**Bench rig that presses a soft roller onto a running span of adhesive tape**

**Who needs it and why**
- Our research group studies gecko-type adhesives. We want to roll a soft surface over fresh sticky tape again and again, to clean it and to compare its grip.
- By hand, neither force nor speed repeats.
- We build the rigs ourselves and alter them between experiments with ordinary hand tools.

**What it must do**
- Run 50 mm tape from a roll on a 3 inch core (bore 76.2 to 77.8 mm, roll up to 109 mm across), sticky side to the roller, at 40 mm/s or more.
- Offer a level free span of at least 150 mm.
- Hold the tape back with a settable 3 to 8 N.
- Roll in two ways: lightly on unsupported tape, and with a set force of 10 to 16 N on backed tape.
- Take 20 N at the roller, and carry up to 0.2 kg of tooling there.
- Approach and withdraw at 80 mm/s, and open at least 50 mm above the tape for threading.
- Not drop the roller when power goes.

**Where it must fit**
- Bench space 600 x 250 mm, under a shelf at 650 mm.
- At most 10 kg; one person carries it.
- It stands unclamped. Setting it by hand, with up to 20 N, mustn't tip it.
- 24 V DC, 60 W, from our control box, which keeps the drive electronics and stop button. The connection is a 12-pole, 5.08 mm terminal plug.
- M3 threads at 100 mm pitch along the front and back edges, for lamps and cameras.
- Dry indoor laboratory, a few hours a day, always attended by trained staff.

**Volume and cost**
- Five rigs a year.
- Aim: 4,000 euros per rig for made and bought parts, without the control box.

## Design

**Two kinds of rolling, one roller**

The brief asks for a light touch on free tape and 10 to 16 N on backed tape. Free tape can't carry the second. With 4 N of tension, a roller that dents the middle of a 172 mm span by 9.7 mm feels only about 2 × 4 × 9.7/86 = 0.9 N. The firm rolling therefore needs something behind the tape, and the guide rollers at the ends of the span are already there.

The roller hangs on an arm 172 mm below a pivot. Plumb, it meets the middle of the span. Leaning 28 degrees, it comes down on a guide. The tape's backing runs on the guides, so the sticky side faces up.

| Choice | Taken | Weighed against it | Why that loses |
|---|---|---|---|
| Setting the force | sprung plunger in the arm | rigid arm with load cell | a full motor step is 0.45 mm and would go straight into the tyre; the cell and its amplifier cost more |
| Reaching span and guides | arm indexed by hand | driven cross slide | a third drive, for a change made between runs |
| Lifting | toothed belt | ball screw, 5 mm lead | even a 0.45 N m motor would push with about 500 N |
| Guiding the carriage | plastic shoes on the columns | two linear rails | rails and their machined seats add cost; the columns are needed anyway |
| Holding the tape back | felt disc brake | magnetic particle brake | cost, and one more driver channel |

The cost aim decides the arm, the shoes and the brake.

**From lift height to rolling force**

The plunger spring has 1 mm wire, 14 mm outside diameter and nine active coils, so about 0.5 N/mm. It is fitted 8 mm short of its free length, which gives 4 N, and the stroke is 26 mm. At 28 degrees the roller touches the guide with the lift at -11 mm. The spring and about 0.27 kg of plunger then give 6.5 N. At the low switch, lift -36 mm, the plunger has moved 22 mm and the force is about 18 N. One full step changes it by about 0.2 N. At the bumper, lift -40 mm, 25 mm of the stroke is used, so the plunger doesn't bottom.

Between first touch and the low switch, the guide pushes up to 15 degrees off the rod's line. Two ball bushes, 89 mm apart in one barrel, keep the 10 mm rod free under that side load. A shoulder screw in a slot stops the fork from turning and ends the stroke both ways. Its thread lies between flats milled through the rod's hard case, because a tap won't cut the case.

An index plunger drops into one of seven holes, at 0, 14, 28 and 34 degrees to each side, at a radius of 56 mm. If all 20 N acted crosswise at the roller, the pin would see 20 × 172/56 = 61 N, or 5 MPa in its 4 mm section.

**A lift that is strong enough but stalls early**

The roller hangs 81 mm in front of the columns' centreline, and the shoes are 105 mm apart in height. A 20 N press loads each pair of shoes with 20 × 81/105 = 15 N, and friction of 0.2 adds 6 N. With 3 N for acceleration, the belt needs about 29 N. On the left guide the roller presses 103 mm beside the belt, and the shoes' ribs add 2 × 0.2 × 20 × 103/105 = 8 N, which makes 37 N. A 0.45 N m motor on a 30-tooth pulley (14.3 mm radius) stalls at 31 N, which is too little. I take a NEMA 23 of 1.9 N m and set its driver to 1.7 of 2.8 A: 1.15 N m, or 80 N. That is enough to work with, and low enough for the rubber bumpers.

The belt runs 2 mm from the columns' centreline, so it hardly tips the carriage fore and aft. A 12 N constant-force reel carries the 1.25 kg (12.3 N) that moves.

Shims behind the rear shoes set 0.04 mm of play on each side of the column. Over 127 mm of shoe length that lets the roller wander 0.11 mm forward or back.

The arm's 15 mm journal sees most when the roller is pushed fore or aft: 20 × 172 = 3,440 N mm, or 10 MPa. Its size follows the bearings.

**Tape: steady pull, settable drag**

The felt's mean radius is 24 mm. With a spring force of 30 N and friction of 0.3, the torque is 0.22 N m, which is 4 N at the rim of a full roll. The nut gives 2 to 10 N.

A full roll winds up to about 80 mm on the 30 mm hub, so 10 N needs 0.4 N m there. A bare NEMA 17 would be at its limit. A 5:1 gearbox and a 30:40 belt give 6.67:1, and 0.30 × 6.67 × 0.9 = 1.8 N m peak, 1.2 N m rated. At 200 degrees/s the bare hub pulls 52 mm/s. The controller slows it as the coil grows.

**What each family is made from at five a year**

Nothing here repays tooling except a simple mould for the tyre.

| Pieces | Material | Process, and what it asks |
|---|---|---|
| Base, top bar, idler yoke, tie bar, stands, posts, carriage plates, housing, index sector, belt anchors, rod end, blocks | 6061-T6 | milled from plate; rounded pocket corners |
| Columns | 6063-T6 profile | sawn, ends tapped M8 |
| Motor brackets, fork | S235 | laser cut, bent at a radius equal to the thickness, painted |
| Guide brackets, reel flanges, brake plate, belt keepers, board holder | 5052-H32 | laser cut, bent where needed |
| Drum, hub, barrel, nose cap, roller core, bearing sleeves | 6061-T6 | turned, then milled or drilled where needed |
| Shafts and axles | 303 stainless | turned; journals need no plating |
| Plunger rod | hardened shaft steel | ground stock, ends and flats machined |
| Shoes, guide rollers, piston, dust ring | acetal | milled or turned |
| Switch plates, brake disc, shims | 304 stainless | laser cut |
| Spring seats, guide spacers | brass C360 | turned |
| Drum leaves, which grip the roll's core | 301 spring steel | laser cut, then bent |
| Coil springs | spring steel | coiled |
| Brake ring; terminal board | felt; FR4 | cut; two-layer circuit board |
| Tyre | silicone | moulded on its core |

Pockets 7 mm deep under the base take out about 1.1 kg (60,000 mm² × 7 mm × 2.7 g/cm³). Motors, belts, pulleys, bearings, ball bushes, switches, index plunger and balancer are bought.

**Leads that never move**

Both limit switches sit on the right column and are tripped by the carriage, so no cable travels. Motor and switch leads meet at a small terminal board behind the roll: four poles for each motor and four for the switches. The two switch sockets are alike, so each switch is tripped by hand before the first run.

**Building and servicing it**

1. Screw down the lift bracket before its motor, which covers the screws.
2. Screw down the right guide post, then set the take-up drive, reel and guides, then the columns.
3. Build the carriage on the bench and pick the shims to the measured columns. Push the lower slot nuts into the right column, slide the carriage in from above, then add the upper nuts, the switches and the bumpers.
4. Fit the top bar with idler and balancer. Clamp one end of the belt, thread it, clamp the other end, screw both clamps to the rear plate, and tension the belt.
5. Add the index parts, terminal board, supply reel and arm.

A lift belt is changed with the carriage in place. The nose cap and the shoulder screw come out to free rod and spring. Hand tools do for changes between experiments: two M3 cross-head screws free the roller, and a 10 mm spanner turns the brake nut. A new tape roll means unscrewing the front supply stand, two M5 screws. That is slower than an open-ended reel, but it keeps a bearing on both sides.

**Check against the brief**

The model that follows still lacks the covers for belts and reel that are called for below. This holds up its release.

| Target | Verdict |
|---|---|
| Tape, 40 mm/s | sizes met: the drum is 75.8 mm, its leaves spring out to 80 mm, and a 109 mm roll clears the base by 22 mm; speed to be tested, planned at 52 mm/s on the bare hub, the slowest case |
| Free span 150 mm | met: 172 mm |
| Hold-back 3 to 8 N | to be tested: 2 to 10 N from the brake if felt friction is 0.3; the pull that peels the tape off its roll comes on top and has to be measured |
| 10 to 16 N on backed tape | to be tested: calculated 6.5 to 18 N; full tooling lifts the low end to about 8.4 N |
| Light rolling on free tape | to be tested: about 1 N |
| 20 N at the roller, 0.2 kg tooling | met by calculation: the plunger rod is weakest at its flats and M3 hole, where 20 N fore or aft gives 20 × 96.5 × 68/89 = 1,475 N mm, or 34 MPa; even tripled at the hole's edge, that is well under the 300 MPa its core bears; journal, index pin and lift as above |
| 80 mm/s, 50 mm opening | speed to be tested, planned at 100 mm/s (67 rpm); opening met, 66 mm at the high switch with the arm plumb |
| No drop without power | to be tested: balanced bare; full tooling leaves 2.2 N to friction and the motor |
| 600 x 250 x 650 mm | met: 520 x 248 x 564 mm |
| 10 kg | to be weighed: 9.0 kg with tape by an itemised estimate, before covers |
| 20 N by hand without tipping | met by calculation. Along the base, where the knob is pulled: 9.0 × 9.81 × 235/422 = 49.2 N. Fore and aft, a base 220 mm deep with feet 184 mm apart would lift a foot at about 17 N on the raised carriage. The base is therefore 248 mm deep, with feet 222 mm apart. The itemised masses put the centre of gravity about 110 mm in front of the rear feet and 112 mm behind the front ones: 9.0 × 9.81 × 110/422 = 23.0 N. Before release, with the covers on, pull the raised carriage forward and back with 20 N, and add ballast if a foot lifts |
| 24 V, 60 W | voltage met; power to be tested: mechanical output is about 10 W, without the losses in motors and drivers |
| 12-pole plug, M3 edge threads | met: 12 poles at 5.08 mm; five threads at 100 mm pitch in each edge, front and back |
| 4,000 euros | not costed: made and bought parts have to be priced before release; hand indexing, plastic shoes, felt brake and the lack of encoders serve it |

Belts and reel run unguarded, and attended use alone doesn't keep fingers out. Screwed-on covers must close off both belts at their pulleys and the take-up reel's turning flanges. This need is missed. Their shapes and fixings have to be worked out: the reel's cover must let the tape in and a full coil out, and at the top of the lift only 5 mm is left between the upper pulley and the belt clamp.

Also open: Drag on the tape rises by about a third as the roll empties, unless the nut is reset. Lost lift steps go unnoticed until the next switch and shift the rolling force, so the controller must home the lift on a switch before every run.

design.py (build123d, millimetres) builds the pieces and their assembly, and ends with product, the parts list, where each made piece names the folder of its shop programs. Its other words: bodies: what moves as one, the first standing still; joins: how the copies of a body hold; joints: a tree, each at 0 in the pose drawn; stops: copies that meet at the end of a range; couples: gears, screws, belts and cables; followers: pushed along until they touch; springs: their two ends; cables: drawn only; order: each copy with the way it comes from, and how far; show: about six seconds of the product at work; bends: pressed aside as the other moves; yearly: how many are made in a year; spec: the ratings, loads, sizes and flows of such a product; drives: what moves each axis; tools: tool points with their payload. Part 1 of 4:

FILE: design.py
"""Bench rig that presses a soft roller onto a running span of adhesive tape."""
import math

from build123d import *


# ---- Standard sizes
CLEAR = {2: 2.4, 3: 3.4, 4: 4.5, 5: 5.5, 6: 6.6, 8: 9}  # clearance holes, ISO 273
PITCH = {2: 0.4, 3: 0.5, 4: 0.7, 5: 0.8, 6: 1, 8: 1.25}
CAP_HEAD = {2: 3.8, 3: 5.5, 4: 7, 5: 8.5, 6: 10, 8: 13}  # ISO 4762
CAP_KEY = {2: 1.5, 3: 2.5, 4: 3, 5: 4, 6: 5, 8: 6}
SMALL_KEY = {2: 0.9, 3: 2, 4: 2.5, 5: 2.5, 8: 5}
SINK = 2.24  # head of an ISO 10642 screw, in diameters
WASHER = {4: (4.3, 9, 0.8), 5: (5.3, 10, 1)}  # ISO 7089
LOCK_NUT = {5: (8, 4.7, 6.2), 6: (10, 5.2, 7)}  # ISO 7040: across flats, hexagon, height
B686, B688, B6800, B6802 = (6, 13, 5), (8, 16, 5), (10, 19, 5), (15, 24, 5)  # ball bearings: bore, outside, width
BUSH, BUSH_GROOVES, BUSH_GROOVE = (10, 19, 29), 22, (18, 1.3)  # linear ball bush LM10: bore, outside, length; over its grooves; their root and width
SPRING_PIN, SPRING_PIN_L, SPRING_PIN_WALL = 4, 24, 0.8  # ISO 8752
LEAD_IN = 0.4
SLIP = 0.02  # off a shaft that is pushed into a reamed hole
JOURNAL = 0.01  # off a shaft that is pushed into a bearing, g6
TIGHT = 0.02  # off a hole that a pin or a bush is pressed into
FIRM = 0.01  # off a metal seat that a bearing is pressed into, N7
YIELDING = 0.08  # off such a seat in acetal
BOND = 0.02  # on a seat that a bearing is bonded into, H7
SNUG = 0.01  # on a seat that a ball bush is pushed into, H7

# ---- Base
BASE_L, BASE_FRONT, BASE_BACK, BASE_T, BASE_R = 520, -85, 163, 10, 0.5
FOOT_D, FOOT_H, FOOT_SUNK = 20, 3, 2
DECK = BASE_T + FOOT_H - FOOT_SUNK
FEET = [(x, y) for x in (-235, 235) for y in (-72, 150)]  # about as far in front of the centre of gravity as behind it
POCKETS = [((-140, 154), (-70, -14)), ((-245, -150), (-28, 28)), ((164, 245), (-28, 42)), ((-140, -28), (12, 50)), ((-245, -75), (60, 92)), ((75, 215), (66, 120)),
           ((-215, -150), (-72, -50)), ((164, 215), (-72, -50)), ((30, 72), (14, 58)), ((-215, -145), (98, 122)), ((-95, -5), (102, 122)), ((-215, 215), (128, 147))]
POCKET_DEEP, POCKET_R = 7, 8
EDGE_XS, EDGE_YS, EDGE_DEPTH, EDGE_SINK = (-200, -100, 0, 100, 200), (-30, 80), 8, 3.5  # spare M3 holes

# ---- Columns: 30 x 30 profile, slot 8
COLUMN, COLUMN_R, COLUMN_X, COLUMN_Y = 30, 2, 50, 81
COLUMN_L, COLUMN_SUNK, COLUMN_PLAY, COLUMN_THREAD = 530, 2, 0.3, 22
SLOT, SLOT_LIP, SLOT_WIDE, SLOT_WALL, SLOT_DEEP = 8.2, 2.2, 16.5, 2.6, 9
COLUMN_CORE, COLUMN_VOID, COLUMN_VOID_AT = 6.8, 4.2, 11.6
COLUMN_TOP = DECK - COLUMN_SUNK + COLUMN_L
COLUMN_FRONT, COLUMN_BACK = COLUMN_Y - COLUMN / 2, COLUMN_Y + COLUMN / 2
TOP_BAR_T, TOP_BAR_THREAD = 10, 12

# ---- Belts and pulleys: HTD 3M, 9 wide
BELT_PITCH, BELT_W, BELT_BACK, BELT_LAND = 3, 9, 0.8, 0.38
BELT_TOOTH, BELT_ROOT, BELT_TIP = 1.1, 1.8, 1
GROOVE, GROOVE_DEEP = 2, 1.28
PULLEY_FACE, PULLEY_FLANGE, PULLEY_RIM, PULLEY_HUB_L = 10.3, 1.2, 1.7, 7.5
PULLEY_NOSE = PULLEY_FACE / 2 + PULLEY_FLANGE + PULLEY_HUB_L  # middle of the teeth to the hub's end
PULLEY_SCREW_AT = PULLEY_NOSE - PULLEY_HUB_L / 2
MOTOR_PULLEY = dict(teeth=30, bore=8, hub=20, screw=4)
REEL_PULLEY = dict(teeth=40, bore=10, hub=28, screw=5)
FLAT = 0.5  # depth of a flat under a set screw


def pitch_radius(teeth):
    return teeth * BELT_PITCH / (2 * math.pi)


def centres(small, large, teeth):
    """Distance between two pulleys in a belt of so many teeth."""
    r1, r2 = pitch_radius(small), pitch_radius(large)
    free = teeth * BELT_PITCH - math.pi * (r1 + r2)
    return (free + math.sqrt(free**2 - 8 * (r2 - r1) ** 2)) / 4


# ---- Lift drive: NEMA 23
M23, M23_L, M23_HOLES, M23_PILOT, M23_SHAFT, M23_SHAFT_L = 56.4, 76, 47.14, 38.1, 8, 21
M23_FLANGE, M23_CAP, M23_NOTCH, M23_BOSS = 5, 14, 4.8, 1.6
M23_SCREW, M23_SCREW_L, M23_SCREW_AT, M23_SUNK = 2, 25, (25, -16), 2
M23_SCREWS = [(x, y) for a, b in (M23_SCREW_AT, (-M23_SCREW_AT[1], M23_SCREW_AT[0])) for x, y in ((a, b), (-a, -b))]
HOOD_W, HOOD_H, HOOD_L, HOOD_BEVEL, BOOT_D, BOOT_L = 19, 9, 15, 4, 8, 6
LIFT_X, LIFT_Y, LIFT_Z, BELT_Y = 3, 67, 50, 83
LIFT_TEETH, IDLER_TEETH, LIFT_BELT_TEETH = MOTOR_PULLEY["teeth"], 40, 334
BELT_X = LIFT_X + pitch_radius(LIFT_TEETH)  # the upright run
IDLER_X = BELT_X - pitch_radius(IDLER_TEETH)
IDLER_Z = LIFT_Z + math.sqrt(centres(LIFT_TEETH, IDLER_TEETH, LIFT_BELT_TEETH) ** 2 - (LIFT_X - IDLER_X) ** 2)
LIFT_LOW, LIFT_HIGH = -40, 80
BRACKET_T, BRACKET_R, BRACKET_CORNER, PILOT_PLAY = 3, 3, 3, 0.4
LIFT_BRACKET_W, LIFT_BRACKET_L, LIFT_BRACKET_TOP = 60, 64, 31
LIFT_FEET = [(x, y) for x in (-18, 18) for y in (-52, -18)]
YOKE_W, YOKE_GAP, YOKE_LEG, YOKE_BELOW, YOKE_THROAT, YOKE_TOP, YOKE_SCREWS, YOKE_R = 26, 14, 6, 9, 24, 33, 8, 4.5
BALANCER_X, BALANCER_D, BALANCER_W, BALANCER_BOSS, BALANCER_NOZZLE = -21, 40, 13, 2, 18

# ---- Carriage
PIVOT_Z = 342.5
PLATE_T, PLATE_GAP, PLATE_X, PLATE_Z, PLATE_HOLE = 5, 2, 63.5, 67.5, 22
PLATE_TOE, PLATE_HIP, PLATE_WAIST, PLATE_ARMPIT, PLATE_NOTCH = 38.5, 39.5, 35.5, 28, 36
PLATE_R, PLATE_NOTCH_R = 4, 15
PLATE_BRIDGE = (22, 54)  # where the rear plate runs straight across between its legs
DUST_RING_BORE, DUST_RING_L, BORE_STOCK = 18.4, 6, 0.5
PLATE_FRONT, PLATE_BACK = COLUMN_FRONT - PLATE_GAP, COLUMN_BACK + PLATE_GAP  # inner faces
SHOE_Z = 52.5
SHOES = [(x, z) for x in (-COLUMN_X, COLUMN_X) for z in (-SHOE_Z, SHOE_Z)]
SHOE_W, SHOE_L, SHOE_R, SHOE_LEAD, SHOE_SUNK, SHOE_FIT = 14, 22, 3, 0.6, 1.5, 0.1  # the pad, and its pocket in the plate
RIB_W, RIB_L, RIB_H, RIB_NOSE = 8, 16, 8, 1.5
SHOE_PLAY, SHIM_T = 0.04, 0.3  # the shim under each rear shoe is picked, from 0.2 to 0.4 in steps of 0.02, to give this play on the column
SHOE_FACE = PLATE_GAP - SHOE_PLAY
HOUSING_SCREWS = [(x, z) for x in (-16, 16) for z in (-18, 18)]
HOUSING_L = PLATE_BACK - PLATE_FRONT
HOUSING_W, HOUSING_H, HOUSING_FLANGE, HOUSING_BODY, HOUSING_THREAD, FLANGE_THREAD = 44, 48, 10, 27, 9, 6
HOUSING_REAR_SCREWS, HOUSING_LIP, HOUSING_BORE = [(0, -19), (0, 19)], 1.5, 21
FRONT_DOWELS, REAR_DOWELS = ([(-side * 9, 19), (side * 9, -19)] for side in (1, -1))  # set both plates square to the pivot
EYE_Z, EYE_T = 46, 1.5

# ---- Clamps of the lift belt's two ends, above and below the pivot housing
GRIP_TEETH, GRIP_W, GRIP_DEEP = 8, BELT_W + 0.4, 1  # the trough is shallower than the belt's back is thick: the keeper squeezes it 15%, and lands on the anchor
GRIP_YS = [(k - (GRIP_TEETH - 1) / 2) * BELT_PITCH for k in range(GRIP_TEETH)]
ANCHOR_L, ANCHOR_T, ANCHOR_FOOT, ANCHOR_FIXINGS, ANCHOR_THREAD = GRIP_TEETH * BELT_PITCH, 11, PLATE_BACK - BELT_Y, 6.5, 9
ANCHOR_X, ANCHOR_ZS = round(BELT_X - BELT_LAND + GRIP_DEEP, 2), [side * 12.5 * BELT_PITCH for side in (1, -1)]
ANCHOR_SCREWS, ANCHOR_DOWELS = ([(ANCHOR_X - ANCHOR_T / 2, z + side * ANCHOR_FIXINGS) for z in ANCHOR_ZS] for side in (-1, 1))
KEEPER_W, KEEPER_T, KEEPER_R, KEEPER_SCREWS = 27, 3, 2, [(-9, 0), (9, 0)]

# ---- End stops
BUMPER_D, BUMPER_H, BUMPER_SLEEVE = 16, 8, 10
SWITCH_L, SWITCH_H, SWITCH_T, SWITCH_BELOW, SWITCH_HOLES, SWITCH_TAB, SWITCH_TABS = 19.8, 10.2, 6.4, 2.9, 9.5, 6.4, (-8, 0.8, 8)
LEVER_HINGE, LEVER_L, LEVER_W, LEVER_SLOPE, LEVER_TRAVEL, LEVER_RISE, LEVER_ROLLER, SWITCH_PIN_X = (-8.6, 7.6), 16, 3.6, 12.5, 10.5, 3.4, 4.8, -2.5
SWITCH_PRESSED = 14.4  # holes to the roller's top: it trips at 14.8 and bottoms at 14
SWITCH_X, SWITCH_AHEAD = PLATE_X + SWITCH_PRESSED, 13  # the rear plate's edge passes the roller, and trips it 4 before the bumper
SWITCH_PLATE_T, SWITCH_PLATE_XS, SWITCH_PLATE_YS, SWITCH_PLATE_R, SWITCH_SET = 2, (-12, 15, 49), (-4, 9, 19, 37), 2, 3
SWITCH_SCREWS = (SWITCH_AHEAD + BUMPER_D / 2, 41)  # the first one carries the bumper, which so keeps its distance from the switch
END_ZS = (PIVOT_Z - PLATE_Z + LIFT_LOW, PIVOT_Z + PLATE_Z + LIFT_HIGH)
SWITCH_ZS = (END_ZS[0] + SWITCH_AHEAD, END_ZS[1] - SWITCH_AHEAD)

# ---- Arm; places along it are measured down from the pivot
LEAN, ARM_L = 34, 172
PIVOT_D = 18
PIVOT_NOSE, PIVOT_TAIL, PIN_HUB, BOSS_L, SOCKET_L = 15, 12, 24, 12, 14  # the shaft's ends, and the hubs that are pinned on them
CIRCLIP_GROOVE, CIRCLIP_SLOT, CIRCLIP_T = 14.3, 1.1, 1  # DIN 471
SLEEVE_D, SLEEVE_BORE = 23.9, 21.6
HEAD, HEAD_T = 28, 30
BARREL_D, BARREL_END, VENT_D, VENTS, VENT_TURN = 25, 90, 3, (26.5, 54.5), 24
TANG_D, TANG_TOP, BORE_D, BORE_TOP, WEB_TOP, ROD_HOLE, CLOCK_AT, CLOCK_L = 23, -32, 15, 9, 1, 11, 5, 8
NOSE_THREAD, NOSE_PITCH, NOSE_RELIEF, NOSE_GAP, RELIEF_D, RELIEF_W = 24, 1, 24.3, 0.2, 22.5, 3
COLLAR_D, COLLAR_TOP, NOSE_AF, NOSE_CORNERS, NOSE_TOP, NOSE_END, NOSE_TURN, SEAM_W, SEAM_D = 27.5, 76, 28, 31.2, 92.5, 98, 15, 0.6, 26.7
BARREL_SHOULDER = COLLAR_TOP - NOSE_GAP
BUSH_SEAT, BUSH_ROOM, BORE_CLIP_GROOVE = BUSH[1] + SNUG, BUSH[2] + 0.1, 20  # DIN 472
BORE_CLIP_AT = WEB_TOP - BUSH_ROOM
ROD_D = 10
ROD_TOP = WEB_TOP - BUSH[2]  # two ball bushes, 89 apart, keep the rod free when the roller meets a guide askew
PISTON_D, PISTON_TOP, PISTON_L, STROKE = 14.6, 49, 11, 26
KEY_D, KEY_L, KEYWAY = 4, 10, 4.04  # a shoulder screw, which comes out to free rod and spring
KEY_FLAT, KEY_FLAT_L = 1.5, 8  # on both sides, through the rod's hard case of 1, so that the whole thread lies in the soft core
KEY_AT = PISTON_TOP + PISTON_L / 2
KEYWAY_L, KEYWAY_AT = STROKE + KEY_D, STROKE / 2 - KEY_AT
PLUNGER_SPRING = dict(wire=1, outer=14, active_coils=9, free_length=48, fitted_length=PISTON_TOP - BORE_TOP)  # 4 to 17.5 N
ROD_END_TOP, ROD_END_W, ROD_END_H, ROD_END_T, ROD_END_BEVEL, ROD_END_LIP = 130, 24, 20, 30, 5, 4
SPIGOT_D, SPIGOT_L, SPIGOT_SCREW, SPIGOT_FLAT = 8, 11, 8, 6
FORK_W, FORK_T, FORK_R, FORK_OUT, FORK_SCREWS = 14, 3, 3, 40, 7
FORK_SEAT, FORK_THREAD = FORK_W + 0.3, 8
FORK_AT = ROD_END_TOP + ROD_END_H - ROD_END_LIP
FORK_DROP = ARM_L - FORK_AT
TYRE_D, TYRE_L, TYRE_R, CORE_D, CORE_L = 27, 70, 2, 16, 72
CORE_BORE, AXLE_D, AXLE_THREAD, AXLE_LEAD, AXLE_FLOAT = 10, 8, 9, 0.2, 0.1
AXLE_HOLE, AXLE_GAP = 3.1, 0.1  # a close fit for the M3 screws, which draw the ears in over the room left for paint and bends

PRESS_LEAN = 28  # sets the roller on a guide: 6.5 N at first touch, rising with the lift to 18 N at the low switch
INDEX_LEANS = sorted({side * lean for side in (-1, 1) for lean in (0, PRESS_LEAN // 2, PRESS_LEAN, LEAN)})
INDEX_R, INDEX_T, INDEX_RIM, INDEX_SPOKE, INDEX_FILLET = 56, 10, 8, 6, 4.5
INDEX_HOLE, INDEX_DEEP, INDEX_GAP, INDEX_CLEAR = 4.1, 4.5, 0.5, 5.5
INDEX_THREAD, INDEX_PITCH, INDEX_THREAD_L, INDEX_PIN, INDEX_TRAVEL, INDEX_AF, INDEX_HEX, KNOB_D, KNOB_H = 8, 1, 15, 4, 4, 10, 5, 18, 17
INDEX_FRONT = PLATE_BACK + PLATE_T + INDEX_CLEAR  # the sector passes over the heads of the rear plate's screws
INDEX_BACK, INDEX_Y, INDEX_X = INDEX_FRONT + INDEX_T, INDEX_FRONT + INDEX_T / 2, INDEX_R + INDEX_GAP + INDEX_THREAD_L
BLOCK_T, BLOCK_W, BLOCK_H, BLOCK_R, BLOCK_SUNK, BLOCK_THREAD, BLOCK_SCREWS, TAB_RIM = 10, 24, 19, 3, 1, 8, (-8, 8), 3
BLOCK_X, BLOCK_Y = INDEX_X - BLOCK_T / 2, PLATE_BACK + PLATE_T - BLOCK_SUNK
STOP_LEAN, STOP_AT, STOP_L = 35, 40, 16

# ---- Supply reel; places along its shaft are y
SUPPLY_X, SUPPLY_Z, STAND_T, STAND_Y, SUPPLY_EYE = -173, 88, 9, 36, 12
SUPPLY_STAND = dict(height=SUPPLY_Z - DECK, head=11.6, waist=6.5, waist_at=42, ankle=8.7, left=24, right=24, foot=6.5, screws=19.5)
STAND_R = 5
DRUM_D, DRUM_L, DRUM_RECESS, DRUM_R = 75.8, 52, 58, 2  # for a tape core of 76.2
DRUM_WEB, DRUM_BORE, DRUM_PRESS = (-3, 5), 14, 0.04
DRUM_REAR, DRUM_LIP = 27, 80  # the core is pushed home against this lip
LEAF_T, LEAF_W, LEAF_R, LEAF_ROOT, LEAF_TAIL, LEAF_BITE = 0.3, 14, 2, 3, 4.2, 0.2
LEAF_RISE, LEAF_FALL, LEAF_FREE = 16, 35, 7  # free, the leaves reach 80: they press a core of 76.2 to 77.8 with 90 to 50 N in all
LEAF_TURNS, LEAF_FLOOR, LEAF_POCKET, LEAF_THREAD = (0, 90, 180, 270), 33.5, (48.6, LEAF_W + 0.3, 2.6), 7
SUPPLY_BODY, SUPPLY_SHOULDER, SUPPLY_SHOULDER_L = 16, 10.5, 1
SUPPLY_COLLAR, SUPPLY_COLLAR_L, SUPPLY_BLEND = 20.5, 0.4, 2  # the blend into the drum's web ends in a thin land
SUPPLY_REAR, SUPPLY_FLAT, SUPPLY_FLAT_Y, SUPPLY_THREAD_Y, SUPPLY_END = 13.5, 3.2, 46, 58, 110
STAND_OUT = STAND_Y + STAND_T

# ---- Drag brake, behind the rear stand: 15 to 75 N on the felt, 0.06 MPa at most, give 2 to 10 N on the tape of a full roll
BRAKE_D, BRAKE_PLATE_T, BRAKE_PLATE_SCREWS = 56, 3, [(-4.5, -13), (4.5, -13)]
FELT_BORE, FELT_T, DISC_T, DISC_PLAY = 40, 2, 2, 0.2
BRAKE_SPRING = dict(wire=1.6, outer=14.4, active_coils=10, free_length=48.5, fitted_length=39)  # 3.2 N/mm: 2 N on the tape at 43.8, 4 N as fitted, 10 N at 25
SEAT_D, SEAT_T, SEAT_SPIGOT, SEAT_L = 14, 1.5, 10.8, 5.5
FELT_Y = STAND_OUT + BRAKE_PLATE_T
DISC_Y = FELT_Y + FELT_T
BRAKE_SPRING_Y = DISC_Y + DISC_T + SEAT_T
BRAKE_CAP_Y = BRAKE_SPRING_Y + BRAKE_SPRING["fitted_length"]

# ---- Tape
TAPE_W, TAPE_T, ROLL_D, TAPE_CORE, TAPE_CORE_OUT, COIL_D, PEEL = 50, 0.2, 109, 76.2, 80.5, 33, 44

# ---- Guides
GUIDE_X, GUIDE_Z, GUIDE_D, GUIDE_L = 86, 156.5, 20, 70
POST, POST_X, POST_TOP, POST_CRANK, POST_KNEE, POST_R = 20, 47, 135, 98, 14, 4
POST_FOOT, POST_TOE, POST_SCREW = 7, 86.5, 77
POST_DOWEL, DOWEL, DOWEL_L, DOWEL_HOLE, POST_SCREWS, POST_THREAD = 57, 4, 12, 8, 5, 10
EAR_W, EAR_T, EAR_BEND, EAR_OUT, EAR_TOP, EAR_R = 16, 4, 5, 40, 166, 4
AXLE_HEAD, AXLE_HEAD_L, AXLE_PROUD, AXLE_CENTRE = 12, 2, 1.5, 4
GUIDE_BORE, GUIDE_SUNK, GUIDE_SLEEVE_D = 12, 2, 11.5
SPACER_D, SPACER_BORE, SPACER_BOSS, SPACER_BOSS_L, SPACER_PROUD = 15.5, 8.1, 10.5, 0.5, 0.7
SPACER_L, GUIDE_SLEEVE_L = GUIDE_SUNK + SPACER_PROUD, GUIDE_L - 2 * (B688[2] + GUIDE_SUNK)

# ---- Take-up reel; places along its shaft are y
TAKEUP_X, TAKEUP_Z, TAKEUP_REAR_Y, TAKEUP_EYE = 195, 90, 50, 16
TAKEUP_STAND = dict(height=TAKEUP_Z - DECK, head=16, waist=9.8, waist_at=47, ankle=11.3, left=35, right=49, foot=7, screws=28)
TIE_W, TIE_THREAD = 10, 8
FLANGE_D, FLANGE_T, FLANGE_WINDOW, FLANGE_WINDOW_R, FLANGE_TURN = 110, 2.5, 29, 33, 58
HUB_D, HUB_L = 30, 57
HUB_PILOT, HUB_SCREW_R, HUB_THREAD, TAKEUP_BODY, TAKEUP_END, FLAT_L = 15, 12, 8, 12, 81, 10
GEAR_TEETH, REEL_TEETH, REEL_BELT_TEETH, REEL_BELT_Y = MOTOR_PULLEY["teeth"], REEL_PULLEY["teeth"], 100, 74
M17, M17_L, M17_HOLES, M17_PILOT, M17_BOSS, M17_CAP, M17_SUNK = 42.3, 45, 31, 22, 2, 8, 2.4
GEARBOX_L, GEAR_SHAFT, GEAR_SHAFT_L, GEAR_Y, GEAR_Z = 52, 8, 25, 55, 40.5
GEAR_X = TAKEUP_X - math.sqrt(centres(GEAR_TEETH, REEL_TEETH, REEL_BELT_TEETH) ** 2 - (TAKEUP_Z - GEAR_Z) ** 2)
GEAR_BRACKET_W, GEAR_BRACKET_L, GEAR_BRACKET_TOP = 44, 56, 22
GEAR_WING_XS, GEAR_WING_YS = (-43, 38), (-41, -9)
GEAR_SLACK, GEAR_TAUT = 7.5, 1.5  # the bracket slides so far toward the reel, to get the belt over a flange, and away from it
GEAR_FEET = [(x, y) for x in (-29, 29) for y in (-34, -16)]

# ---- Terminal board; places on it are measured from the middle of its left edge
BOARD_X, BOARD_Y, BOARD_Z = -163, 119, 50
BOARD_L, BOARD_H, BOARD_T, BOARD_R, BOARD_HOLE, STANDOFF_L = 70, 70, 1.6, 2, 3.2, 8
BOARD_HOLES = [(x, y) for x in (20, 64) for y in (-29, 29)]
POLES, POLE_PITCH, HEADER_L, HEADER_H, PLUG_L, PLUG_H, FERRULE_L = 12, 5.08, 12, 8.6, 10, 15, 7
POLE_YS = [(k - (POLES - 1) / 2) * POLE_PITCH for k in range(POLES)]
MOTOR_SOCKET, MOTOR_SOCKETS = (8.5, 15.8, 9.4), [(52, 17), (52, -17)]  # JST VH
MOTOR_PIN_X, MOTOR_PIN_PITCH, MOTOR_PIN_HOLE = 0.55, 3.96, 1.7
SWITCH_SOCKET, SWITCH_SOCKETS = (5.8, 7.4, 7), [(62, 5), (62, -5)]  # JST XH
HOLDER_X, HOLDER_W, HOLDER_T, HOLDER_FOOT, HOLDER_TOP = 42, 56, 2, 30, 85
HOLDER_Y = BOARD_Y + STANDOFF_L
HOLDER_FEET = [(-12, -22), (12, -22)]

# ---- P-clips of the leads
CLIP_T, CLIP_W, CLIP_LEGS, CLIP_SCREW, LEAD_D = 1.2, 10, 2.6, 8, 1.5
CLIPS, CLIP_D = [(45, 122), (8, 122)], 5
COLUMN_CLIP_ZS, COLUMN_CLIP_D = (SWITCH_ZS[0] - 85, SWITCH_ZS[1] - 45), 3

# ---- Holes in the base
SUPPLY_FEET = [(SUPPLY_X + i * SUPPLY_STAND["screws"], j * (STAND_Y + STAND_T / 2)) for j in (-1, 1) for i in (-1, 1)]
TAKEUP_FEET = [(TAKEUP_X + i * TAKEUP_STAND["screws"], y) for y in (-STAND_Y - STAND_T / 2, TAKEUP_REAR_Y + STAND_T / 2) for i in (-1, 1)]
POST_FEET = [(-POST_SCREW, 0), (POST_SCREW, 0)]
LIFT_HOLES = [(LIFT_X + x, LIFT_Y + y) for x, y in LIFT_FEET]
GEAR_HOLES = [(GEAR_X + x, GEAR_Y + y) for x, y in GEAR_FEET]
HOLDER_HOLES = [(BOARD_X + HOLDER_X + x, HOLDER_Y + y) for x, y in HOLDER_FEET]
CLIP_HOLES = [(x, y - CLIP_D / 2 - CLIP_SCREW) for x, y in CLIPS]
BASE_M5 = SUPPLY_FEET + TAKEUP_FEET + POST_FEET + LIFT_HOLES
BASE_M4 = GEAR_HOLES + HOLDER_HOLES + CLIP_HOLES
BASE_DOWELS = [(-POST_DOWEL, 0), (POST_DOWEL, 0)]
BASE_COLUMNS = [(-COLUMN_X, COLUMN_Y), (COLUMN_X, COLUMN_Y)]
BASE_EDGE = [((x, y, -BASE_T / 2), (0, way, 0)) for y, way in ((BASE_FRONT, 1), (BASE_BACK, -1)) for x in EDGE_XS]
BASE_EDGE += [((side * BASE_L / 2, y, -BASE_T / 2), (-side, 0, 0)) for side in (-1, 1) for y in EDGE_YS]

UP = (Align.CENTER, Align.CENTER, Align.MIN)
DOWN = (Align.CENTER, Align.CENTER, Align.MAX)


# ======== Features
def polar(r, degrees):
    return r * math.cos(math.radians(degrees)), r * math.sin(math.radians(degrees))


def square(side):
    return [(x, y) for x in (-side / 2, side / 2) for y in (-side / 2, side / 2)]


def rod(d, z0, z1, mode=Mode.ADD):
    """A round length along z."""
    with Locations((0, 0, min(z0, z1))):
        Cylinder(d / 2, abs(z1 - z0), align=UP, mode=mode)


def slab(xs, ys, zs, mode=Mode.ADD):
    """A box between two values of each coordinate."""
    with Locations((sum(xs) / 2, sum(ys) / 2, sum(zs) / 2)):
        Box(abs(xs[1] - xs[0]), abs(ys[1] - ys[0]), abs(zs[1] - zs[0]), mode=mode)


def hole(d, at, along, depth, sink=0):
    """A hole from a point on a face, with a 90 degree countersink of that diameter."""
    with Locations(Plane(at, z_dir=along)):
        Cylinder(d / 2, depth, align=UP, mode=Mode.SUBTRACT)
        if sink:
            Cone(sink / 2, d / 2, (sink - d) / 2, align=UP, mode=Mode.SUBTRACT)


def tap_drill(m):
    return round(m - PITCH[m], 1)


def pilot_depth(m, depth):
    return depth + 3 * PITCH[m]


def tapped(m, at, along, depth, sink=0):
    """A blind tapped hole, drilled three pitches deeper."""
    hole(m, at, along, depth, sink)
    hole(tap_drill(m), at, along, pilot_depth(m, depth))


def seat(d, at, along, depth):
    """A fitting bore with its lead-in."""
    hole(d, at, along, depth, d + 2 * LEAD_IN)


def rims(part, *circles):
    """The round edges about z that have these (diameter, z)."""
    return [e for e in part.edges().filter_by(GeomType.CIRCLE) for d, z in circles if abs(2 * e.radius - d) < 1e-3 and (e.arc_center - Vector(0, 0, z)).length < 1e-3]


def outline(corners):
    """A sketch through corners (x, y), or (x, y, radius) where they are rounded."""
    with BuildSketch() as sketch:
        with BuildLine():
            Polyline([c[:2] for c in corners], close=True)
        make_face()
        for x, y, r in (c for c in corners if len(c) == 3):
            fillet(sketch.vertices().sort_by_distance((x, y, 0))[0], r)
    return sketch.sketch


def channel(half, height, t, r):
    """Section of a U that is bent from sheet, standing on y = 0."""
    return outline([(-half, height), (-half, 0, r + t), (half, 0, r + t), (half, height), (half - t, height), (half - t, t, r), (t - half, t, r), (t - half, height)])


def angle(foot, height, t, r):
    """Section of a bent angle: the upright's front face is x = 0, and the foot points forward."""
    return outline([(-foot, 0), (t, 0, r + t), (t, height), (0, height), (0, t, r), (-foot, t)])


# ======== Frame
def base_pockets():  # lighten the underside, between the threads
    with BuildSketch(Plane.XY.offset(-BASE_T)) as pockets:
        for (x0, x1), (y0, y1) in POCKETS:
            with Locations(((x0 + x1) / 2, (y0 + y1) / 2)):
                RectangleRounded(x1 - x0, y1 - y0, POCKET_R)
    return pockets.sketch


def make_base():
    with BuildPart() as base:
        slab((-BASE_L / 2, BASE_L / 2), (BASE_FRONT, BASE_BACK), (-BASE_T, 0))
        fillet(base.edges().filter_by(Axis.Z), BASE_R)
        for d, places in ((5, BASE_M5), (4, BASE_M4), (DOWEL - TIGHT, BASE_DOWELS)):
            with Locations(places):
                Hole(d / 2, BASE_T)
        with BuildSketch():  # pockets that place and clock the columns
            with Locations(BASE_COLUMNS):
                RectangleRounded(COLUMN + COLUMN_PLAY, COLUMN + COLUMN_PLAY, COLUMN_R)
        extrude(amount=-COLUMN_SUNK, mode=Mode.SUBTRACT)
        chamfer([e for w in base.faces().sort_by(Axis.Z)[-1].inner_wires() if w.length > 2 * COLUMN for e in w.edges()], LEAD_IN)
        for x, y in BASE_COLUMNS:
            hole(CLEAR[8], (x, y, -BASE_T), (0, 0, 1), BASE_T, SINK * 8)
        extrude(base_pockets(), POCKET_DEEP, mode=Mode.SUBTRACT)
        chamfer([e for w in base.faces().sort_by(Axis.Z)[0].inner_wires() if w.length > 2 * COLUMN for e in w.edges()], LEAD_IN)  # fingers reach under the base to lift it
        for x, y in FEET:
            seat(FOOT_D + 1, (x, y, -BASE_T), (0, 0, 1), FOOT_SUNK)
        for at, along in BASE_EDGE:
            tapped(3, at, along, EDGE_DEPTH, EDGE_SINK)
    return base.part


def column_section():
    face, core = COLUMN / 2, COLUMN / 2 - SLOT_DEEP
    knee = face - SLOT_LIP - SLOT_WALL
    side = [(SLOT / 2, face + 1), (SLOT / 2, face - SLOT_LIP), (SLOT_WIDE / 2, face - SLOT_LIP), (SLOT_WIDE / 2, knee), (SLOT_WIDE / 2 - knee + core, core)]
    slot = outline(side + [(-x, y) for x, y in side[::-1]])
    with BuildSketch() as section:
        RectangleRounded(COLUMN, COLUMN, COLUMN_R)
        with PolarLocations(0, 4):
            add(slot, mode=Mode.SUBTRACT)
        Circle(COLUMN_CORE / 2, mode=Mode.SUBTRACT)
        with Locations(square(2 * COLUMN_VOID_AT)):
            Circle(COLUMN_VOID / 2, mode=Mode.SUBTRACT)
    return section.sketch


def make_column():
    with BuildPart() as column:
        extrude(column_section(), COLUMN_L)
        hole(8, (0, 0, 0), (0, 0, 1), COLUMN_THREAD)
        hole(8, (0, 0, COLUMN_L), (0, 0, -1), COLUMN_THREAD)
    return column.part


def make_top_bar():
    with BuildPart() as bar:
        with BuildSketch():
            RectangleRounded(2 * COLUMN_X + COLUMN, COLUMN, COLUMN_R)
            with Locations((-COLUMN_X, 0), (COLUMN_X, 0)):
                Circle(CLEAR[8] / 2, mode=Mode.SUBTRACT)
            with Locations((IDLER_X, BELT_Y - COLUMN_Y)):
                Circle(5 / 2, mode=Mode.SUBTRACT)
                with Locations((-YOKE_SCREWS, 0), (YOKE_SCREWS, 0)):
                    Circle(CLEAR[4] / 2, mode=Mode.SUBTRACT)
        extrude(amount=TOP_BAR_T)
        tapped(5, (BALANCER_X, COLUMN / 2, TOP_BAR_T / 2), (0, -1, 0), TOP_BAR_THREAD)
    return bar.part


def make_idler_yoke():
    inner, outer = YOKE_GAP / 2, YOKE_GAP / 2 + YOKE_LEG
    section = outline([(-outer, -YOKE_BELOW), (-inner, -YOKE_BELOW), (-inner, YOKE_THROAT, YOKE_R), (inner, YOKE_THROAT, YOKE_R), (inner, -YOKE_BELOW), (outer, -YOKE_BELOW), (outer, YOKE_TOP), (-outer, YOKE_TOP)])
    with BuildPart() as yoke:
        extrude(Plane.YZ * section, YOKE_W / 2, both=True)
        hole(CLEAR[5], (0, -outer, 0), (0, 1, 0), YOKE_LEG)
        hole(5, (0, outer, 0), (0, -1, 0), YOKE_LEG)
        for x in (-YOKE_SCREWS, YOKE_SCREWS):
            hole(4, (x, 0, YOKE_TOP), (0, 0, -1), YOKE_TOP - YOKE_THROAT)
    return yoke.part


def make_lift_bracket():
    axis = LIFT_Z - DECK
    with BuildPart() as bracket:
        extrude(Plane.YZ * angle(LIFT_BRACKET_L, axis + LIFT_BRACKET_TOP, BRACKET_T, BRACKET_R), LIFT_BRACKET_W / 2, both=True)
        fillet(bracket.edges().filter_by(Axis.Y).group_by(Axis.Z)[-1] + bracket.edges().filter_by(Axis.Z).group_by(Axis.Y)[0], BRACKET_CORNER)
        hole(M23_PILOT + PILOT_PLAY, (0, 0, axis), (0, 1, 0), BRACKET_T)  # NEMA 23 face
        for x, z in square(M23_HOLES):
            hole(CLEAR[5], (x, 0, axis + z), (0, 1, 0), BRACKET_T)
        for x, y in LIFT_FEET:
            hole(CLEAR[5], (x, y, 0), (0, 0, 1), BRACKET_T)
    return bracket.part


def gear_wing():
    (x0, x1), (y0, y1) = GEAR_WING_XS, GEAR_WING_YS
    with BuildSketch() as wing:
        with Locations(((x0 + x1) / 2, (y0 + y1) / 2)):
            RectangleRounded(x1 - x0, y1 - y0, BRACKET_CORNER)
    return wing.sketch


def gear_slots():  # slacken and tension the belt
    with BuildSketch() as slots:
        with Locations([(x + (GEAR_TAUT - GEAR_SLACK) / 2, y) for x, y in GEAR_FEET]):
            SlotCenterToCenter(GEAR_SLACK + GEAR_TAUT, CLEAR[4])
    return slots.sketch


def make_gear_bracket():
    axis = GEAR_Z - DECK
    with BuildPart() as bracket:
        extrude(Plane.YZ * angle(GEAR_BRACKET_L, axis + GEAR_BRACKET_TOP, BRACKET_T, BRACKET_R), GEAR_BRACKET_W / 2, both=True)
        fillet(bracket.edges().filter_by(Axis.Y).group_by(Axis.Z)[-1] + bracket.edges().filter_by(Axis.Z).group_by(Axis.Y)[0], BRACKET_CORNER)
        extrude(gear_wing(), BRACKET_T)
        extrude(gear_slots(), BRACKET_T, mode=Mode.SUBTRACT)
        hole(M17_PILOT + PILOT_PLAY, (0, 0, axis), (0, 1, 0), BRACKET_T)  # NEMA 17 face
        for x, z in square(M17_HOLES):
            hole(CLEAR[3], (x, 0, axis + z), (0, 1, 0), BRACKET_T)
    return bracket.part


def make_switch_plate():
    """An L about the switch's holes; the slots in its foot set how far the lever is pressed."""
    (x0, x1, x2), (y0, y1, y2, y3) = SWITCH_PLATE_XS, SWITCH_PLATE_YS
    with BuildPart() as plate:
        with BuildSketch():
            add(outline([(x, y, SWITCH_PLATE_R) for x, y in ((x0, y0), (x1, y0), (x2, y2), (x2, y3), (x1, y3), (x1, y1), (x0, y1))]))
            with Locations((-SWITCH_HOLES / 2, 0), (SWITCH_HOLES / 2, 0)):
                Circle(CLEAR[2] / 2, mode=Mode.SUBTRACT)
            with Locations([(x, SWITCH_X - COLUMN_X) for x in SWITCH_SCREWS]):
                SlotCenterToCenter(SWITCH_SET, CLEAR[4], rotation=90, mode=Mode.SUBTRACT)
        extrude(amount=SWITCH_PLATE_T)
    return plate.part


def make_board_holder():
    with BuildPart() as holder:
        extrude(Plane.YZ * angle(HOLDER_FOOT, HOLDER_TOP - DECK, HOLDER_T, HOLDER_T), HOLDER_W / 2, both=True)
        fillet(holder.edges().filter_by(Axis.Y).group_by(Axis.Z)[-1] + holder.edges().filter_by(Axis.Z).group_by(Axis.Y)[0], BRACKET_CORNER)
        for x, y in BOARD_HOLES:
            hole(CLEAR[3], (x - HOLDER_X, 0, BOARD_Z - DECK + y), (0, 1, 0), HOLDER_T)
        for x, y in HOLDER_FEET:
            hole(CLEAR[4], (x, y, 0), (0, 0, 1), HOLDER_T)
    return holder.part


def make_terminal_board():
    with BuildPart() as board:
        with BuildSketch():
            with Locations((BOARD_L / 2, 0)):
                RectangleRounded(BOARD_L, BOARD_H, BOARD_R)
            with Locations(BOARD_HOLES):
                Circle(BOARD_HOLE / 2, mode=Mode.SUBTRACT)
            with Locations([(x + MOTOR_PIN_X, y) for x, y in MOTOR_SOCKETS]), GridLocations(0, MOTOR_PIN_PITCH, 1, 4):
                Circle(MOTOR_PIN_HOLE / 2, mode=Mode.SUBTRACT)
        extrude(amount=BOARD_T)
    return board.part


# ======== Reels
def stand_outline(height, head, waist, waist_at, ankle, left, right, foot, **_):
    """A waisted stand, about its bearing."""
    (x, y), step = polar(head, -12), foot - height
    with BuildSketch() as sketch:
        with BuildLine():
            ThreePointArc((-x, y), (0, head), (x, y))
            for side in (-1, 1):
                ThreePointArc((side * x, y), (side * waist, -waist_at), (side * ankle, step))
            Polyline((ankle, step), (right, step), (right, -height), (-left, -height), (-left, step), (-ankle, step))
        make_face()
        fillet([v for v in sketch.vertices() if abs(abs(v.X) - ankle) + abs(v.Y - step) < 1e-3], STAND_R)
    return sketch.sketch


def make_supply_stand():
    s = SUPPLY_STAND
    with BuildPart() as stand:
        extrude(stand_outline(**s), STAND_T, dir=(0, 0, 1))
        hole(SUPPLY_EYE, (0, 0, 0), (0, 0, 1), STAND_T)
        seat(B688[1] + BOND, (0, 0, STAND_T), (0, 0, -1), B688[2])  # bearing 688
        for x in (-s["screws"], s["screws"]):
            hole(CLEAR[5], (x, -s["height"], STAND_T / 2), (0, 1, 0), s["foot"])
    return stand.part


def make_brake_stand():
    """The rear stand of the supply reel."""
    with BuildPart() as stand:
        add(make_supply_stand())
        with Locations(BRAKE_PLATE_SCREWS):
            Hole(3 / 2)
    return stand.part


def takeup_stand(toe):
    """The bearing goes in from +z; the long toe, which takes the tie bar, points to toe * x."""
    s = TAKEUP_STAND
    reach = dict(left=s["left"], right=s["right"]) if toe > 0 else dict(left=s["right"], right=s["left"])
    with BuildPart() as stand:
        extrude(stand_outline(**{**s, **reach}), STAND_T, dir=(0, 0, 1))
        hole(TAKEUP_EYE, (0, 0, 0), (0, 0, 1), STAND_T)
        seat(B6800[1] + BOND, (0, 0, STAND_T), (0, 0, -1), B6800[2])  # bearing 6800
        for x in (-s["screws"], s["screws"]):
            hole(CLEAR[5], (x, -s["height"], STAND_T / 2), (0, 1, 0), s["foot"])
        tapped(3, (toe * s["right"], s["foot"] / 2 - s["height"], STAND_T / 2), (-toe, 0, 0), TIE_THREAD)
    return stand.part


def make_front_takeup_stand():
    return takeup_stand(-1)


def make_rear_takeup_stand():
    return takeup_stand(1)


TIE_YS = (-STAND_Y - STAND_T / 2, TAKEUP_REAR_Y + STAND_T / 2)


def make_tie_bar():
    with BuildPart() as bar:
        slab((0, TIE_W), (TIE_YS[0] - STAND_T / 2, TIE_YS[1] + STAND_T / 2), (0, TAKEUP_STAND["foot"]))
        for y in TIE_YS:
            hole(CLEAR[3], (0, y, TAKEUP_STAND["foot"] / 2), (1, 0, 0), TIE_W)
    return bar.part


LEAF_SEATS = [Plane((*polar(LEAF_FLOOR, turn), 0), x_dir=(0, 0, 1), z_dir=(*polar(1, turn), 0)) for turn in LEAF_TURNS]
LEAF_CREST = math.sqrt((TAPE_CORE / 2) ** 2 - (LEAF_W / 2) ** 2) + LEAF_BITE - LEAF_FLOOR  # its edges bear in the core
LEAF_WING = (LEAF_CREST - LEAF_T - (2 * LEAF_R + LEAF_T) * (1 - math.cos(math.radians(LEAF_RISE)))) / math.sin(math.radians(LEAF_RISE))
LEAF_BENDS = [(LEAF_RISE, LEAF_WING), (-LEAF_RISE - LEAF_FALL, LEAF_TAIL)]  # each with the straight that follows it


def make_supply_drum():
    start = -DRUM_L / 2
    with BuildPart() as drum:
        rod(DRUM_D, start, DRUM_REAR)
        rod(DRUM_LIP, TAPE_W / 2, DRUM_REAR)
        rod(DRUM_RECESS, start, DRUM_WEB[0], Mode.SUBTRACT)
        rod(DRUM_RECESS, DRUM_WEB[1], DRUM_REAR, Mode.SUBTRACT)
        fillet(rims(drum, *[(DRUM_RECESS, z) for z in DRUM_WEB]), DRUM_R)
        chamfer(rims(drum, (DRUM_D, start), (DRUM_RECESS, start), (DRUM_LIP, TAPE_W / 2), (DRUM_LIP, DRUM_REAR), (DRUM_RECESS, DRUM_REAR)), LEAD_IN)
        seat(DRUM_BORE, (0, 0, DRUM_WEB[0]), (0, 0, 1), DRUM_L)
        with BuildSketch(*LEAF_SEATS):  # pockets of the leaves
            RectangleRounded(*LEAF_POCKET)
        extrude(amount=DRUM_LIP / 2 - LEAF_FLOOR, mode=Mode.SUBTRACT)
        for floor in LEAF_SEATS:
            tapped(3, floor.origin, -floor.z_dir, LEAF_THREAD)
    return drum.part


def make_drum_leaf():
    """Two wings that grip the tape's core; their tails dip below the drum's face, so that a roll rides up on them."""
    with BuildPart() as leaf:
        with BuildLine() as middle:
            edge = Line((0, LEAF_T / 2), (LEAF_ROOT, LEAF_T / 2))
            for turn, length in LEAF_BENDS:
                edge = JernArc(edge @ 1, edge % 1, LEAF_R + LEAF_T / 2, turn)
                edge = Line(edge @ 1, edge @ 1 + (edge % 1) * length)
        with BuildSketch(Plane.YZ):
            Rectangle(LEAF_W, LEAF_T, align=(Align.CENTER, Align.MIN))
        sweep(path=Plane.XZ * middle.wire())
        mirror(about=Plane.YZ)
        hole(CLEAR[3], (0, 0, 0), (0, 0, 1), LEAF_T)
    return leaf.part


def make_supply_shaft():
    journal, body = B688[0] - JOURNAL, STAND_Y - SUPPLY_SHOULDER_L
    with BuildPart() as shaft:
        rod(journal, -STAND_OUT, SUPPLY_THREAD_Y)
        rod(SUPPLY_SHOULDER, -STAND_Y, STAND_Y)
        rod(SUPPLY_BODY, -body, DRUM_WEB[0])
        rod(SUPPLY_COLLAR, DRUM_WEB[0] - SUPPLY_COLLAR_L, DRUM_WEB[0])
        fillet(rims(shaft, (SUPPLY_BODY, DRUM_WEB[0] - SUPPLY_COLLAR_L)), SUPPLY_BLEND)
        rod(DRUM_BORE + DRUM_PRESS, *DRUM_WEB)
        rod(SUPPLY_REAR, DRUM_WEB[1], body)
        rod(6, SUPPLY_THREAD_Y, SUPPLY_END)
        chamfer(rims(shaft, (journal, -STAND_OUT), (journal, SUPPLY_THREAD_Y), (6, SUPPLY_END)), LEAD_IN)
        slab((SUPPLY_FLAT, journal), (-journal, journal), (SUPPLY_FLAT_Y, SUPPLY_THREAD_Y), Mode.SUBTRACT)  # drives the brake disc
    return shaft.part


def brake_plate_blank():
    with BuildSketch() as blank:
        Circle(BRAKE_D / 2)
        Circle(SUPPLY_EYE / 2, mode=Mode.SUBTRACT)
    return blank.sketch


def make_brake_plate():
    """Stands still on the rear stand, and carries the felt."""
    with BuildPart() as plate:
        extrude(brake_plate_blank(), BRAKE_PLATE_T)
        for x, y in BRAKE_PLATE_SCREWS:
            hole(CLEAR[3], (x, y, BRAKE_PLATE_T), (0, 0, -1), BRAKE_PLATE_T, SINK * 3)
    return plate.part


def make_brake_felt():
    with BuildPart() as felt:
        rod(BRAKE_D, 0, FELT_T)
        rod(FELT_BORE, 0, FELT_T, Mode.SUBTRACT)
    return felt.part


def make_brake_disc():
    with BuildPart() as disc:
        rod(BRAKE_D, 0, DISC_T)
        with BuildSketch():
            Circle((B688[0] + DISC_PLAY) / 2)
            with Locations((SUPPLY_FLAT + DISC_PLAY / 2, 0)):
                Rectangle(BRAKE_D, BRAKE_D, align=(Align.MIN, Align.CENTER), mode=Mode.SUBTRACT)
        extrude(amount=DISC_T, mode=Mode.SUBTRACT)
    return disc.part


def spring_seat(shaft):
    """Slides on that diameter of the shaft; its spigot centres an end of the brake spring."""
    with BuildPart() as collar:
        rod(SEAT_D, 0, SEAT_T)
        rod(SEAT_SPIGOT, 0, SEAT_L)
        chamfer(rims(collar, (SEAT_SPIGOT, SEAT_L)), LEAD_IN)
        seat(shaft + DISC_PLAY, (0, 0, SEAT_L), (0, 0, -1), SEAT_L)
    return collar.part


def make_spring_seat():
    return spring_seat(B688[0])


def make_spring_cap():
    return spring_seat(6)


def coil_spring(wire, outer, fitted_length, **_):
    with BuildPart() as spring:
        rod(outer, 0, fitted_length)
        rod(outer - 2 * wire, 0, fitted_length, Mode.SUBTRACT)
    return spring.part


def make_brake_spring():
    return coil_spring(**BRAKE_SPRING)


HUB_SCREWS = [polar(HUB_SCREW_R, a) for a in (0, 120, 240)]


def make_takeup_flange():
    with BuildPart() as flange:
        with BuildSketch():
            Circle(FLANGE_D / 2)
            Circle((HUB_PILOT + DISC_PLAY) / 2, mode=Mode.SUBTRACT)
            with PolarLocations(FLANGE_WINDOW_R, 4, FLANGE_TURN):
                Circle(FLANGE_WINDOW / 2, mode=Mode.SUBTRACT)
            with Locations(HUB_SCREWS):
                Circle(CLEAR[3] / 2, mode=Mode.SUBTRACT)
        extrude(amount=FLANGE_T)
    return flange.part


def make_takeup_hub():
    end = HUB_L / 2 + FLANGE_T
    with BuildPart() as hub:
        rod(HUB_D, -HUB_L / 2, HUB_L / 2)
        rod(HUB_PILOT, -end, end)
        chamfer(rims(hub, (HUB_PILOT, -end), (HUB_PILOT, end)), LEAD_IN)
        for side in (-1, 1):
            seat(TAKEUP_BODY, (0, 0, side * end), (0, 0, -side), end)
            for x, y in HUB_SCREWS:
                tapped(3, (x, y, side * HUB_L / 2), (0, 0, -side), HUB_THREAD)
        hole(4, (0, HUB_D / 2, 0), (0, -1, 0), HUB_D / 2)
    return hub.part

def make_takeup_shaft():
    """The front end points to +z."""
    journal, body = B6800[0] - JOURNAL, TAKEUP_BODY - SLIP
    with BuildPart() as shaft:
        rod(journal, -TAKEUP_END, STAND_Y + STAND_T)
        rod(body, -TAKEUP_REAR_Y, STAND_Y)
        chamfer(rims(shaft, (journal, -TAKEUP_END), (journal, STAND_Y + STAND_T)), LEAD_IN)
        for d, z in ((TAKEUP_BODY, 0), (B6800[0], PULLEY_SCREW_AT - REEL_BELT_Y)):
            slab((-d, d), (d / 2 - FLAT, d), (z - FLAT_L / 2, z + FLAT_L / 2), Mode.SUBTRACT)
    return shaft.part


# ======== Guides
def make_guide_post():
    """The right post, standing on y = 0, with x measured from the middle of the rig."""
    leg, top, low = POST_X + POST, POST_TOP - DECK, POST_CRANK - DECK
    inner, outer = GUIDE_X - POST / 2, GUIDE_X + POST / 2
    section = outline([(POST_X, 0), (POST_TOE, 0), (POST_TOE, POST_FOOT), (leg, POST_FOOT, POST_R), (leg, low, POST_R), (outer, low, POST_KNEE),
                       (outer, top), (inner, top), (inner, low + POST, POST_R), (POST_X, low + POST, POST_KNEE)])
    with BuildPart() as post:
        extrude(section, POST / 2, both=True)
        hole(CLEAR[5], (POST_SCREW, 0, 0), (0, 1, 0), POST_FOOT)
        seat(DOWEL + SLIP, (POST_DOWEL, 0, 0), (0, 1, 0), DOWEL_HOLE)
        for z in (-POST_SCREWS, POST_SCREWS):
            tapped(4, (GUIDE_X, top, z), (0, -1, 0), POST_THREAD)
    return post.part


def make_guide_bracket():
    axis = GUIDE_Z - POST_TOP
    with BuildPart() as bracket:
        extrude(Plane.YZ * channel(EAR_OUT, EAR_TOP - POST_TOP, EAR_T, EAR_BEND), EAR_W / 2, both=True)
        fillet(bracket.edges().filter_by(Axis.Y).group_by(Axis.Z)[-1], EAR_R)
        hole(B688[0], (0, -EAR_OUT, axis), (0, 1, 0), 2 * EAR_OUT)
        hole(2, (-EAR_W / 2, EAR_T / 2 - EAR_OUT, axis), (1, 0, 0), EAR_W)  # set screws lock the axle
        for y in (-POST_SCREWS, POST_SCREWS):
            hole(CLEAR[4], (0, y, EAR_T), (0, 0, -1), EAR_T, SINK * 4)
    return bracket.part


def roller_body(d, length, bore, bearing, tight, sunk=0):
    with BuildPart() as roller:
        rod(d, -length / 2, length / 2)
        chamfer(roller.edges().filter_by(GeomType.CIRCLE), LEAD_IN)
        rod(bore, -length / 2, length / 2, Mode.SUBTRACT)
        for side in (-1, 1):
            seat(bearing[1] - tight, (0, 0, side * length / 2), (0, 0, -side), bearing[2] + sunk)
    return roller.part


def make_guide_roller():
    """Its bearings are shut in between its shoulders and the spacers at the bracket's ears."""
    return roller_body(GUIDE_D, GUIDE_L, GUIDE_BORE, B688, YIELDING, GUIDE_SUNK)


def make_guide_axle():
    d, tip, top = B688[0] - JOURNAL, -EAR_OUT - AXLE_PROUD, EAR_OUT + AXLE_HEAD_L
    with BuildPart() as axle:
        rod(d, tip, EAR_OUT)
        rod(AXLE_HEAD, EAR_OUT, top)
        chamfer(rims(axle, (d, tip), (AXLE_HEAD, top)), LEAD_IN)
        for z, way in ((tip, 1), (top, -1)):
            with Locations(Plane((0, 0, z), z_dir=(0, 0, way))):
                Cone(AXLE_CENTRE / 2, 0, AXLE_CENTRE / 2, align=UP, mode=Mode.SUBTRACT)
    return axle.part


def make_guide_spacer():
    """Lies in the roller's mouth, which holds it until the axle is in; its boss bears on the inner ring."""
    with BuildPart() as spacer:
        rod(SPACER_D, 0, SPACER_L - SPACER_BOSS_L)
        rod(SPACER_BOSS, 0, SPACER_L)
        Hole(SPACER_BORE / 2)
    return spacer.part


def make_guide_sleeve():  # between the inner rings; the roller's bore keeps it near the axis
    with BuildPart() as sleeve:
        rod(GUIDE_SLEEVE_D, 0, GUIDE_SLEEVE_L)
        for z, way in ((0, 1), (GUIDE_SLEEVE_L, -1)):
            seat(SPACER_BORE, (0, 0, z), (0, 0, way), GUIDE_SLEEVE_L)
    return sleeve.part


# ======== Carriage
def plate_blank(middle, bore, screws, tab=()):
    """An X with a leg over each slide shoe; its edge runs through middle between the legs, and through tab on its right."""
    leg = [(PLATE_WAIST, PLATE_ARMPIT, PLATE_R), (PLATE_X, PLATE_HIP, PLATE_R), (PLATE_X, PLATE_Z, PLATE_R), (PLATE_TOE, PLATE_Z, PLATE_R)]
    half = leg + middle + [(-x, y, r) for x, y, r in leg[::-1]]
    with BuildSketch() as blank:
        add(outline([*half, *[(-x, -y, r) for x, y, r in half], *tab]))
        for d, places in ((bore, [(0, 0)]), (CLEAR[5], SHOES), (CLEAR[4], screws)):
            with Locations(places):
                Circle(d / 2, mode=Mode.SUBTRACT)
    return blank.sketch


def front_blank():
    return plate_blank([(0, PLATE_NOTCH, PLATE_NOTCH_R)], PLATE_HOLE - BORE_STOCK, HOUSING_SCREWS)


def rear_blank():  # its tab carries the index block
    (x, y), end, half = PLATE_BRIDGE, INDEX_X + TAB_RIM, BLOCK_W / 2 + TAB_RIM
    tab = [(*corner, PLATE_R) for corner in ((PLATE_WAIST, -half), (end, -half), (end, half), (PLATE_WAIST, half))]
    return plate_blank([(x, y, PLATE_R), (-x, y, PLATE_R)], PLATE_HOLE, HOUSING_REAR_SCREWS + ANCHOR_SCREWS, tab)


def block_pocket():  # places and clocks the index block
    with BuildSketch() as pocket:
        with Locations((BLOCK_X, 0)):
            RectangleRounded(BLOCK_T + SHOE_FIT, BLOCK_W + SHOE_FIT, BLOCK_R)
    return pocket.sketch


def shoe_pockets():  # place and clock the shoes
    with BuildSketch() as pockets:
        with Locations(SHOES):
            RectangleRounded(SHOE_W + SHOE_FIT, SHOE_L + SHOE_FIT, SHOE_R)
    return pockets.sketch


def make_front_plate():
    """Its inner face is z = 0."""
    with BuildPart() as plate:
        extrude(front_blank(), PLATE_T, dir=(0, 0, 1))
        extrude(shoe_pockets(), SHOE_SUNK, mode=Mode.SUBTRACT)
        hole(PLATE_HOLE, (0, 0, 0), (0, 0, 1), PLATE_T)
        for x, y in FRONT_DOWELS:
            seat(DOWEL + SLIP, (x, y, 0), (0, 0, 1), PLATE_T)
    return plate.part


def make_dust_ring():
    """Is pressed into the front plate as far as the housing, and runs clear of the pivot shaft."""
    with BuildPart() as ring:
        rod(PLATE_HOLE + YIELDING, 0, DUST_RING_L)
        chamfer(ring.edges().filter_by(GeomType.CIRCLE), LEAD_IN)
        Hole(DUST_RING_BORE / 2)
    return ring.part


def make_rear_plate():
    """Its outer face is z = 0."""
    with BuildPart() as plate:
        extrude(rear_blank(), PLATE_T, dir=(0, 0, 1))
        extrude(Plane.XY.offset(PLATE_T) * shoe_pockets(), -SHOE_SUNK - SHIM_T, mode=Mode.SUBTRACT)
        extrude(block_pocket(), BLOCK_SUNK, mode=Mode.SUBTRACT)
        for x, y in REAR_DOWELS + ANCHOR_DOWELS:
            seat(DOWEL + SLIP, (x, y, PLATE_T), (0, 0, -1), PLATE_T)
        seat(DOWEL - TIGHT, (STOP_AT, 0, 0), (0, 0, 1), PLATE_T)
        for y in BLOCK_SCREWS:
            hole(CLEAR[3], (BLOCK_X, y, PLATE_T), (0, 0, -1), PLATE_T, SINK * 3)
        with Locations((0, EYE_Z)):
            Hole(4 / 2)
    return plate.part


def make_slide_shoe():  # for slot 8
    """The plate's inner face is z = 0; the pad runs on the column's face, and the rib in its slot."""
    with BuildPart() as shoe:
        with BuildSketch(Plane.XY.offset(SHOE_SUNK)):
            RectangleRounded(SHOE_W, SHOE_L, SHOE_R)
        extrude(amount=-SHOE_SUNK - SHOE_FACE)
        chamfer(shoe.edges().group_by(Axis.Z)[0], SHOE_LEAD)
        with BuildSketch():
            Rectangle(RIB_W, RIB_L)
            chamfer(vertices(), RIB_NOSE)
        extrude(amount=-PLATE_GAP - RIB_H)
        Hole(5 / 2)
    return shoe.part


def make_shoe_shim():
    """Fills the floor of the pocket, so that the shoe's whole back bears."""
    with BuildPart() as shim:
        with BuildSketch():
            RectangleRounded(SHOE_W - DISC_PLAY, SHOE_L - DISC_PLAY, SHOE_R)
            Circle(CLEAR[5] / 2, mode=Mode.SUBTRACT)
        extrude(amount=SHIM_T)
    return shim.part


def make_pivot_housing():
    """Its front face is z = 0."""
    with BuildPart() as housing:
        Box(HOUSING_W, HOUSING_H, HOUSING_FLANGE, align=DOWN)
        Box(HOUSING_BODY, HOUSING_H, HOUSING_L, align=DOWN)
        hole(HOUSING_BORE, (0, 0, 0), (0, 0, -1), HOUSING_L)
        seat(B6802[1] + BOND, (0, 0, -HOUSING_L), (0, 0, 1), HOUSING_L - HOUSING_LIP)  # bearings 6802
        for places, z, way in ((FRONT_DOWELS, 0, -1), (REAR_DOWELS, -HOUSING_L, 1)):
            for x, y in places:
                seat(DOWEL - TIGHT, (x, y, z), (0, 0, way), DOWEL_HOLE)
        for x, y in HOUSING_SCREWS:
            tapped(4, (x, y, 0), (0, 0, -1), FLANGE_THREAD)
        for x, y in HOUSING_REAR_SCREWS:
            tapped(4, (x, y, -HOUSING_L), (0, 0, 1), HOUSING_THREAD)
    return housing.part
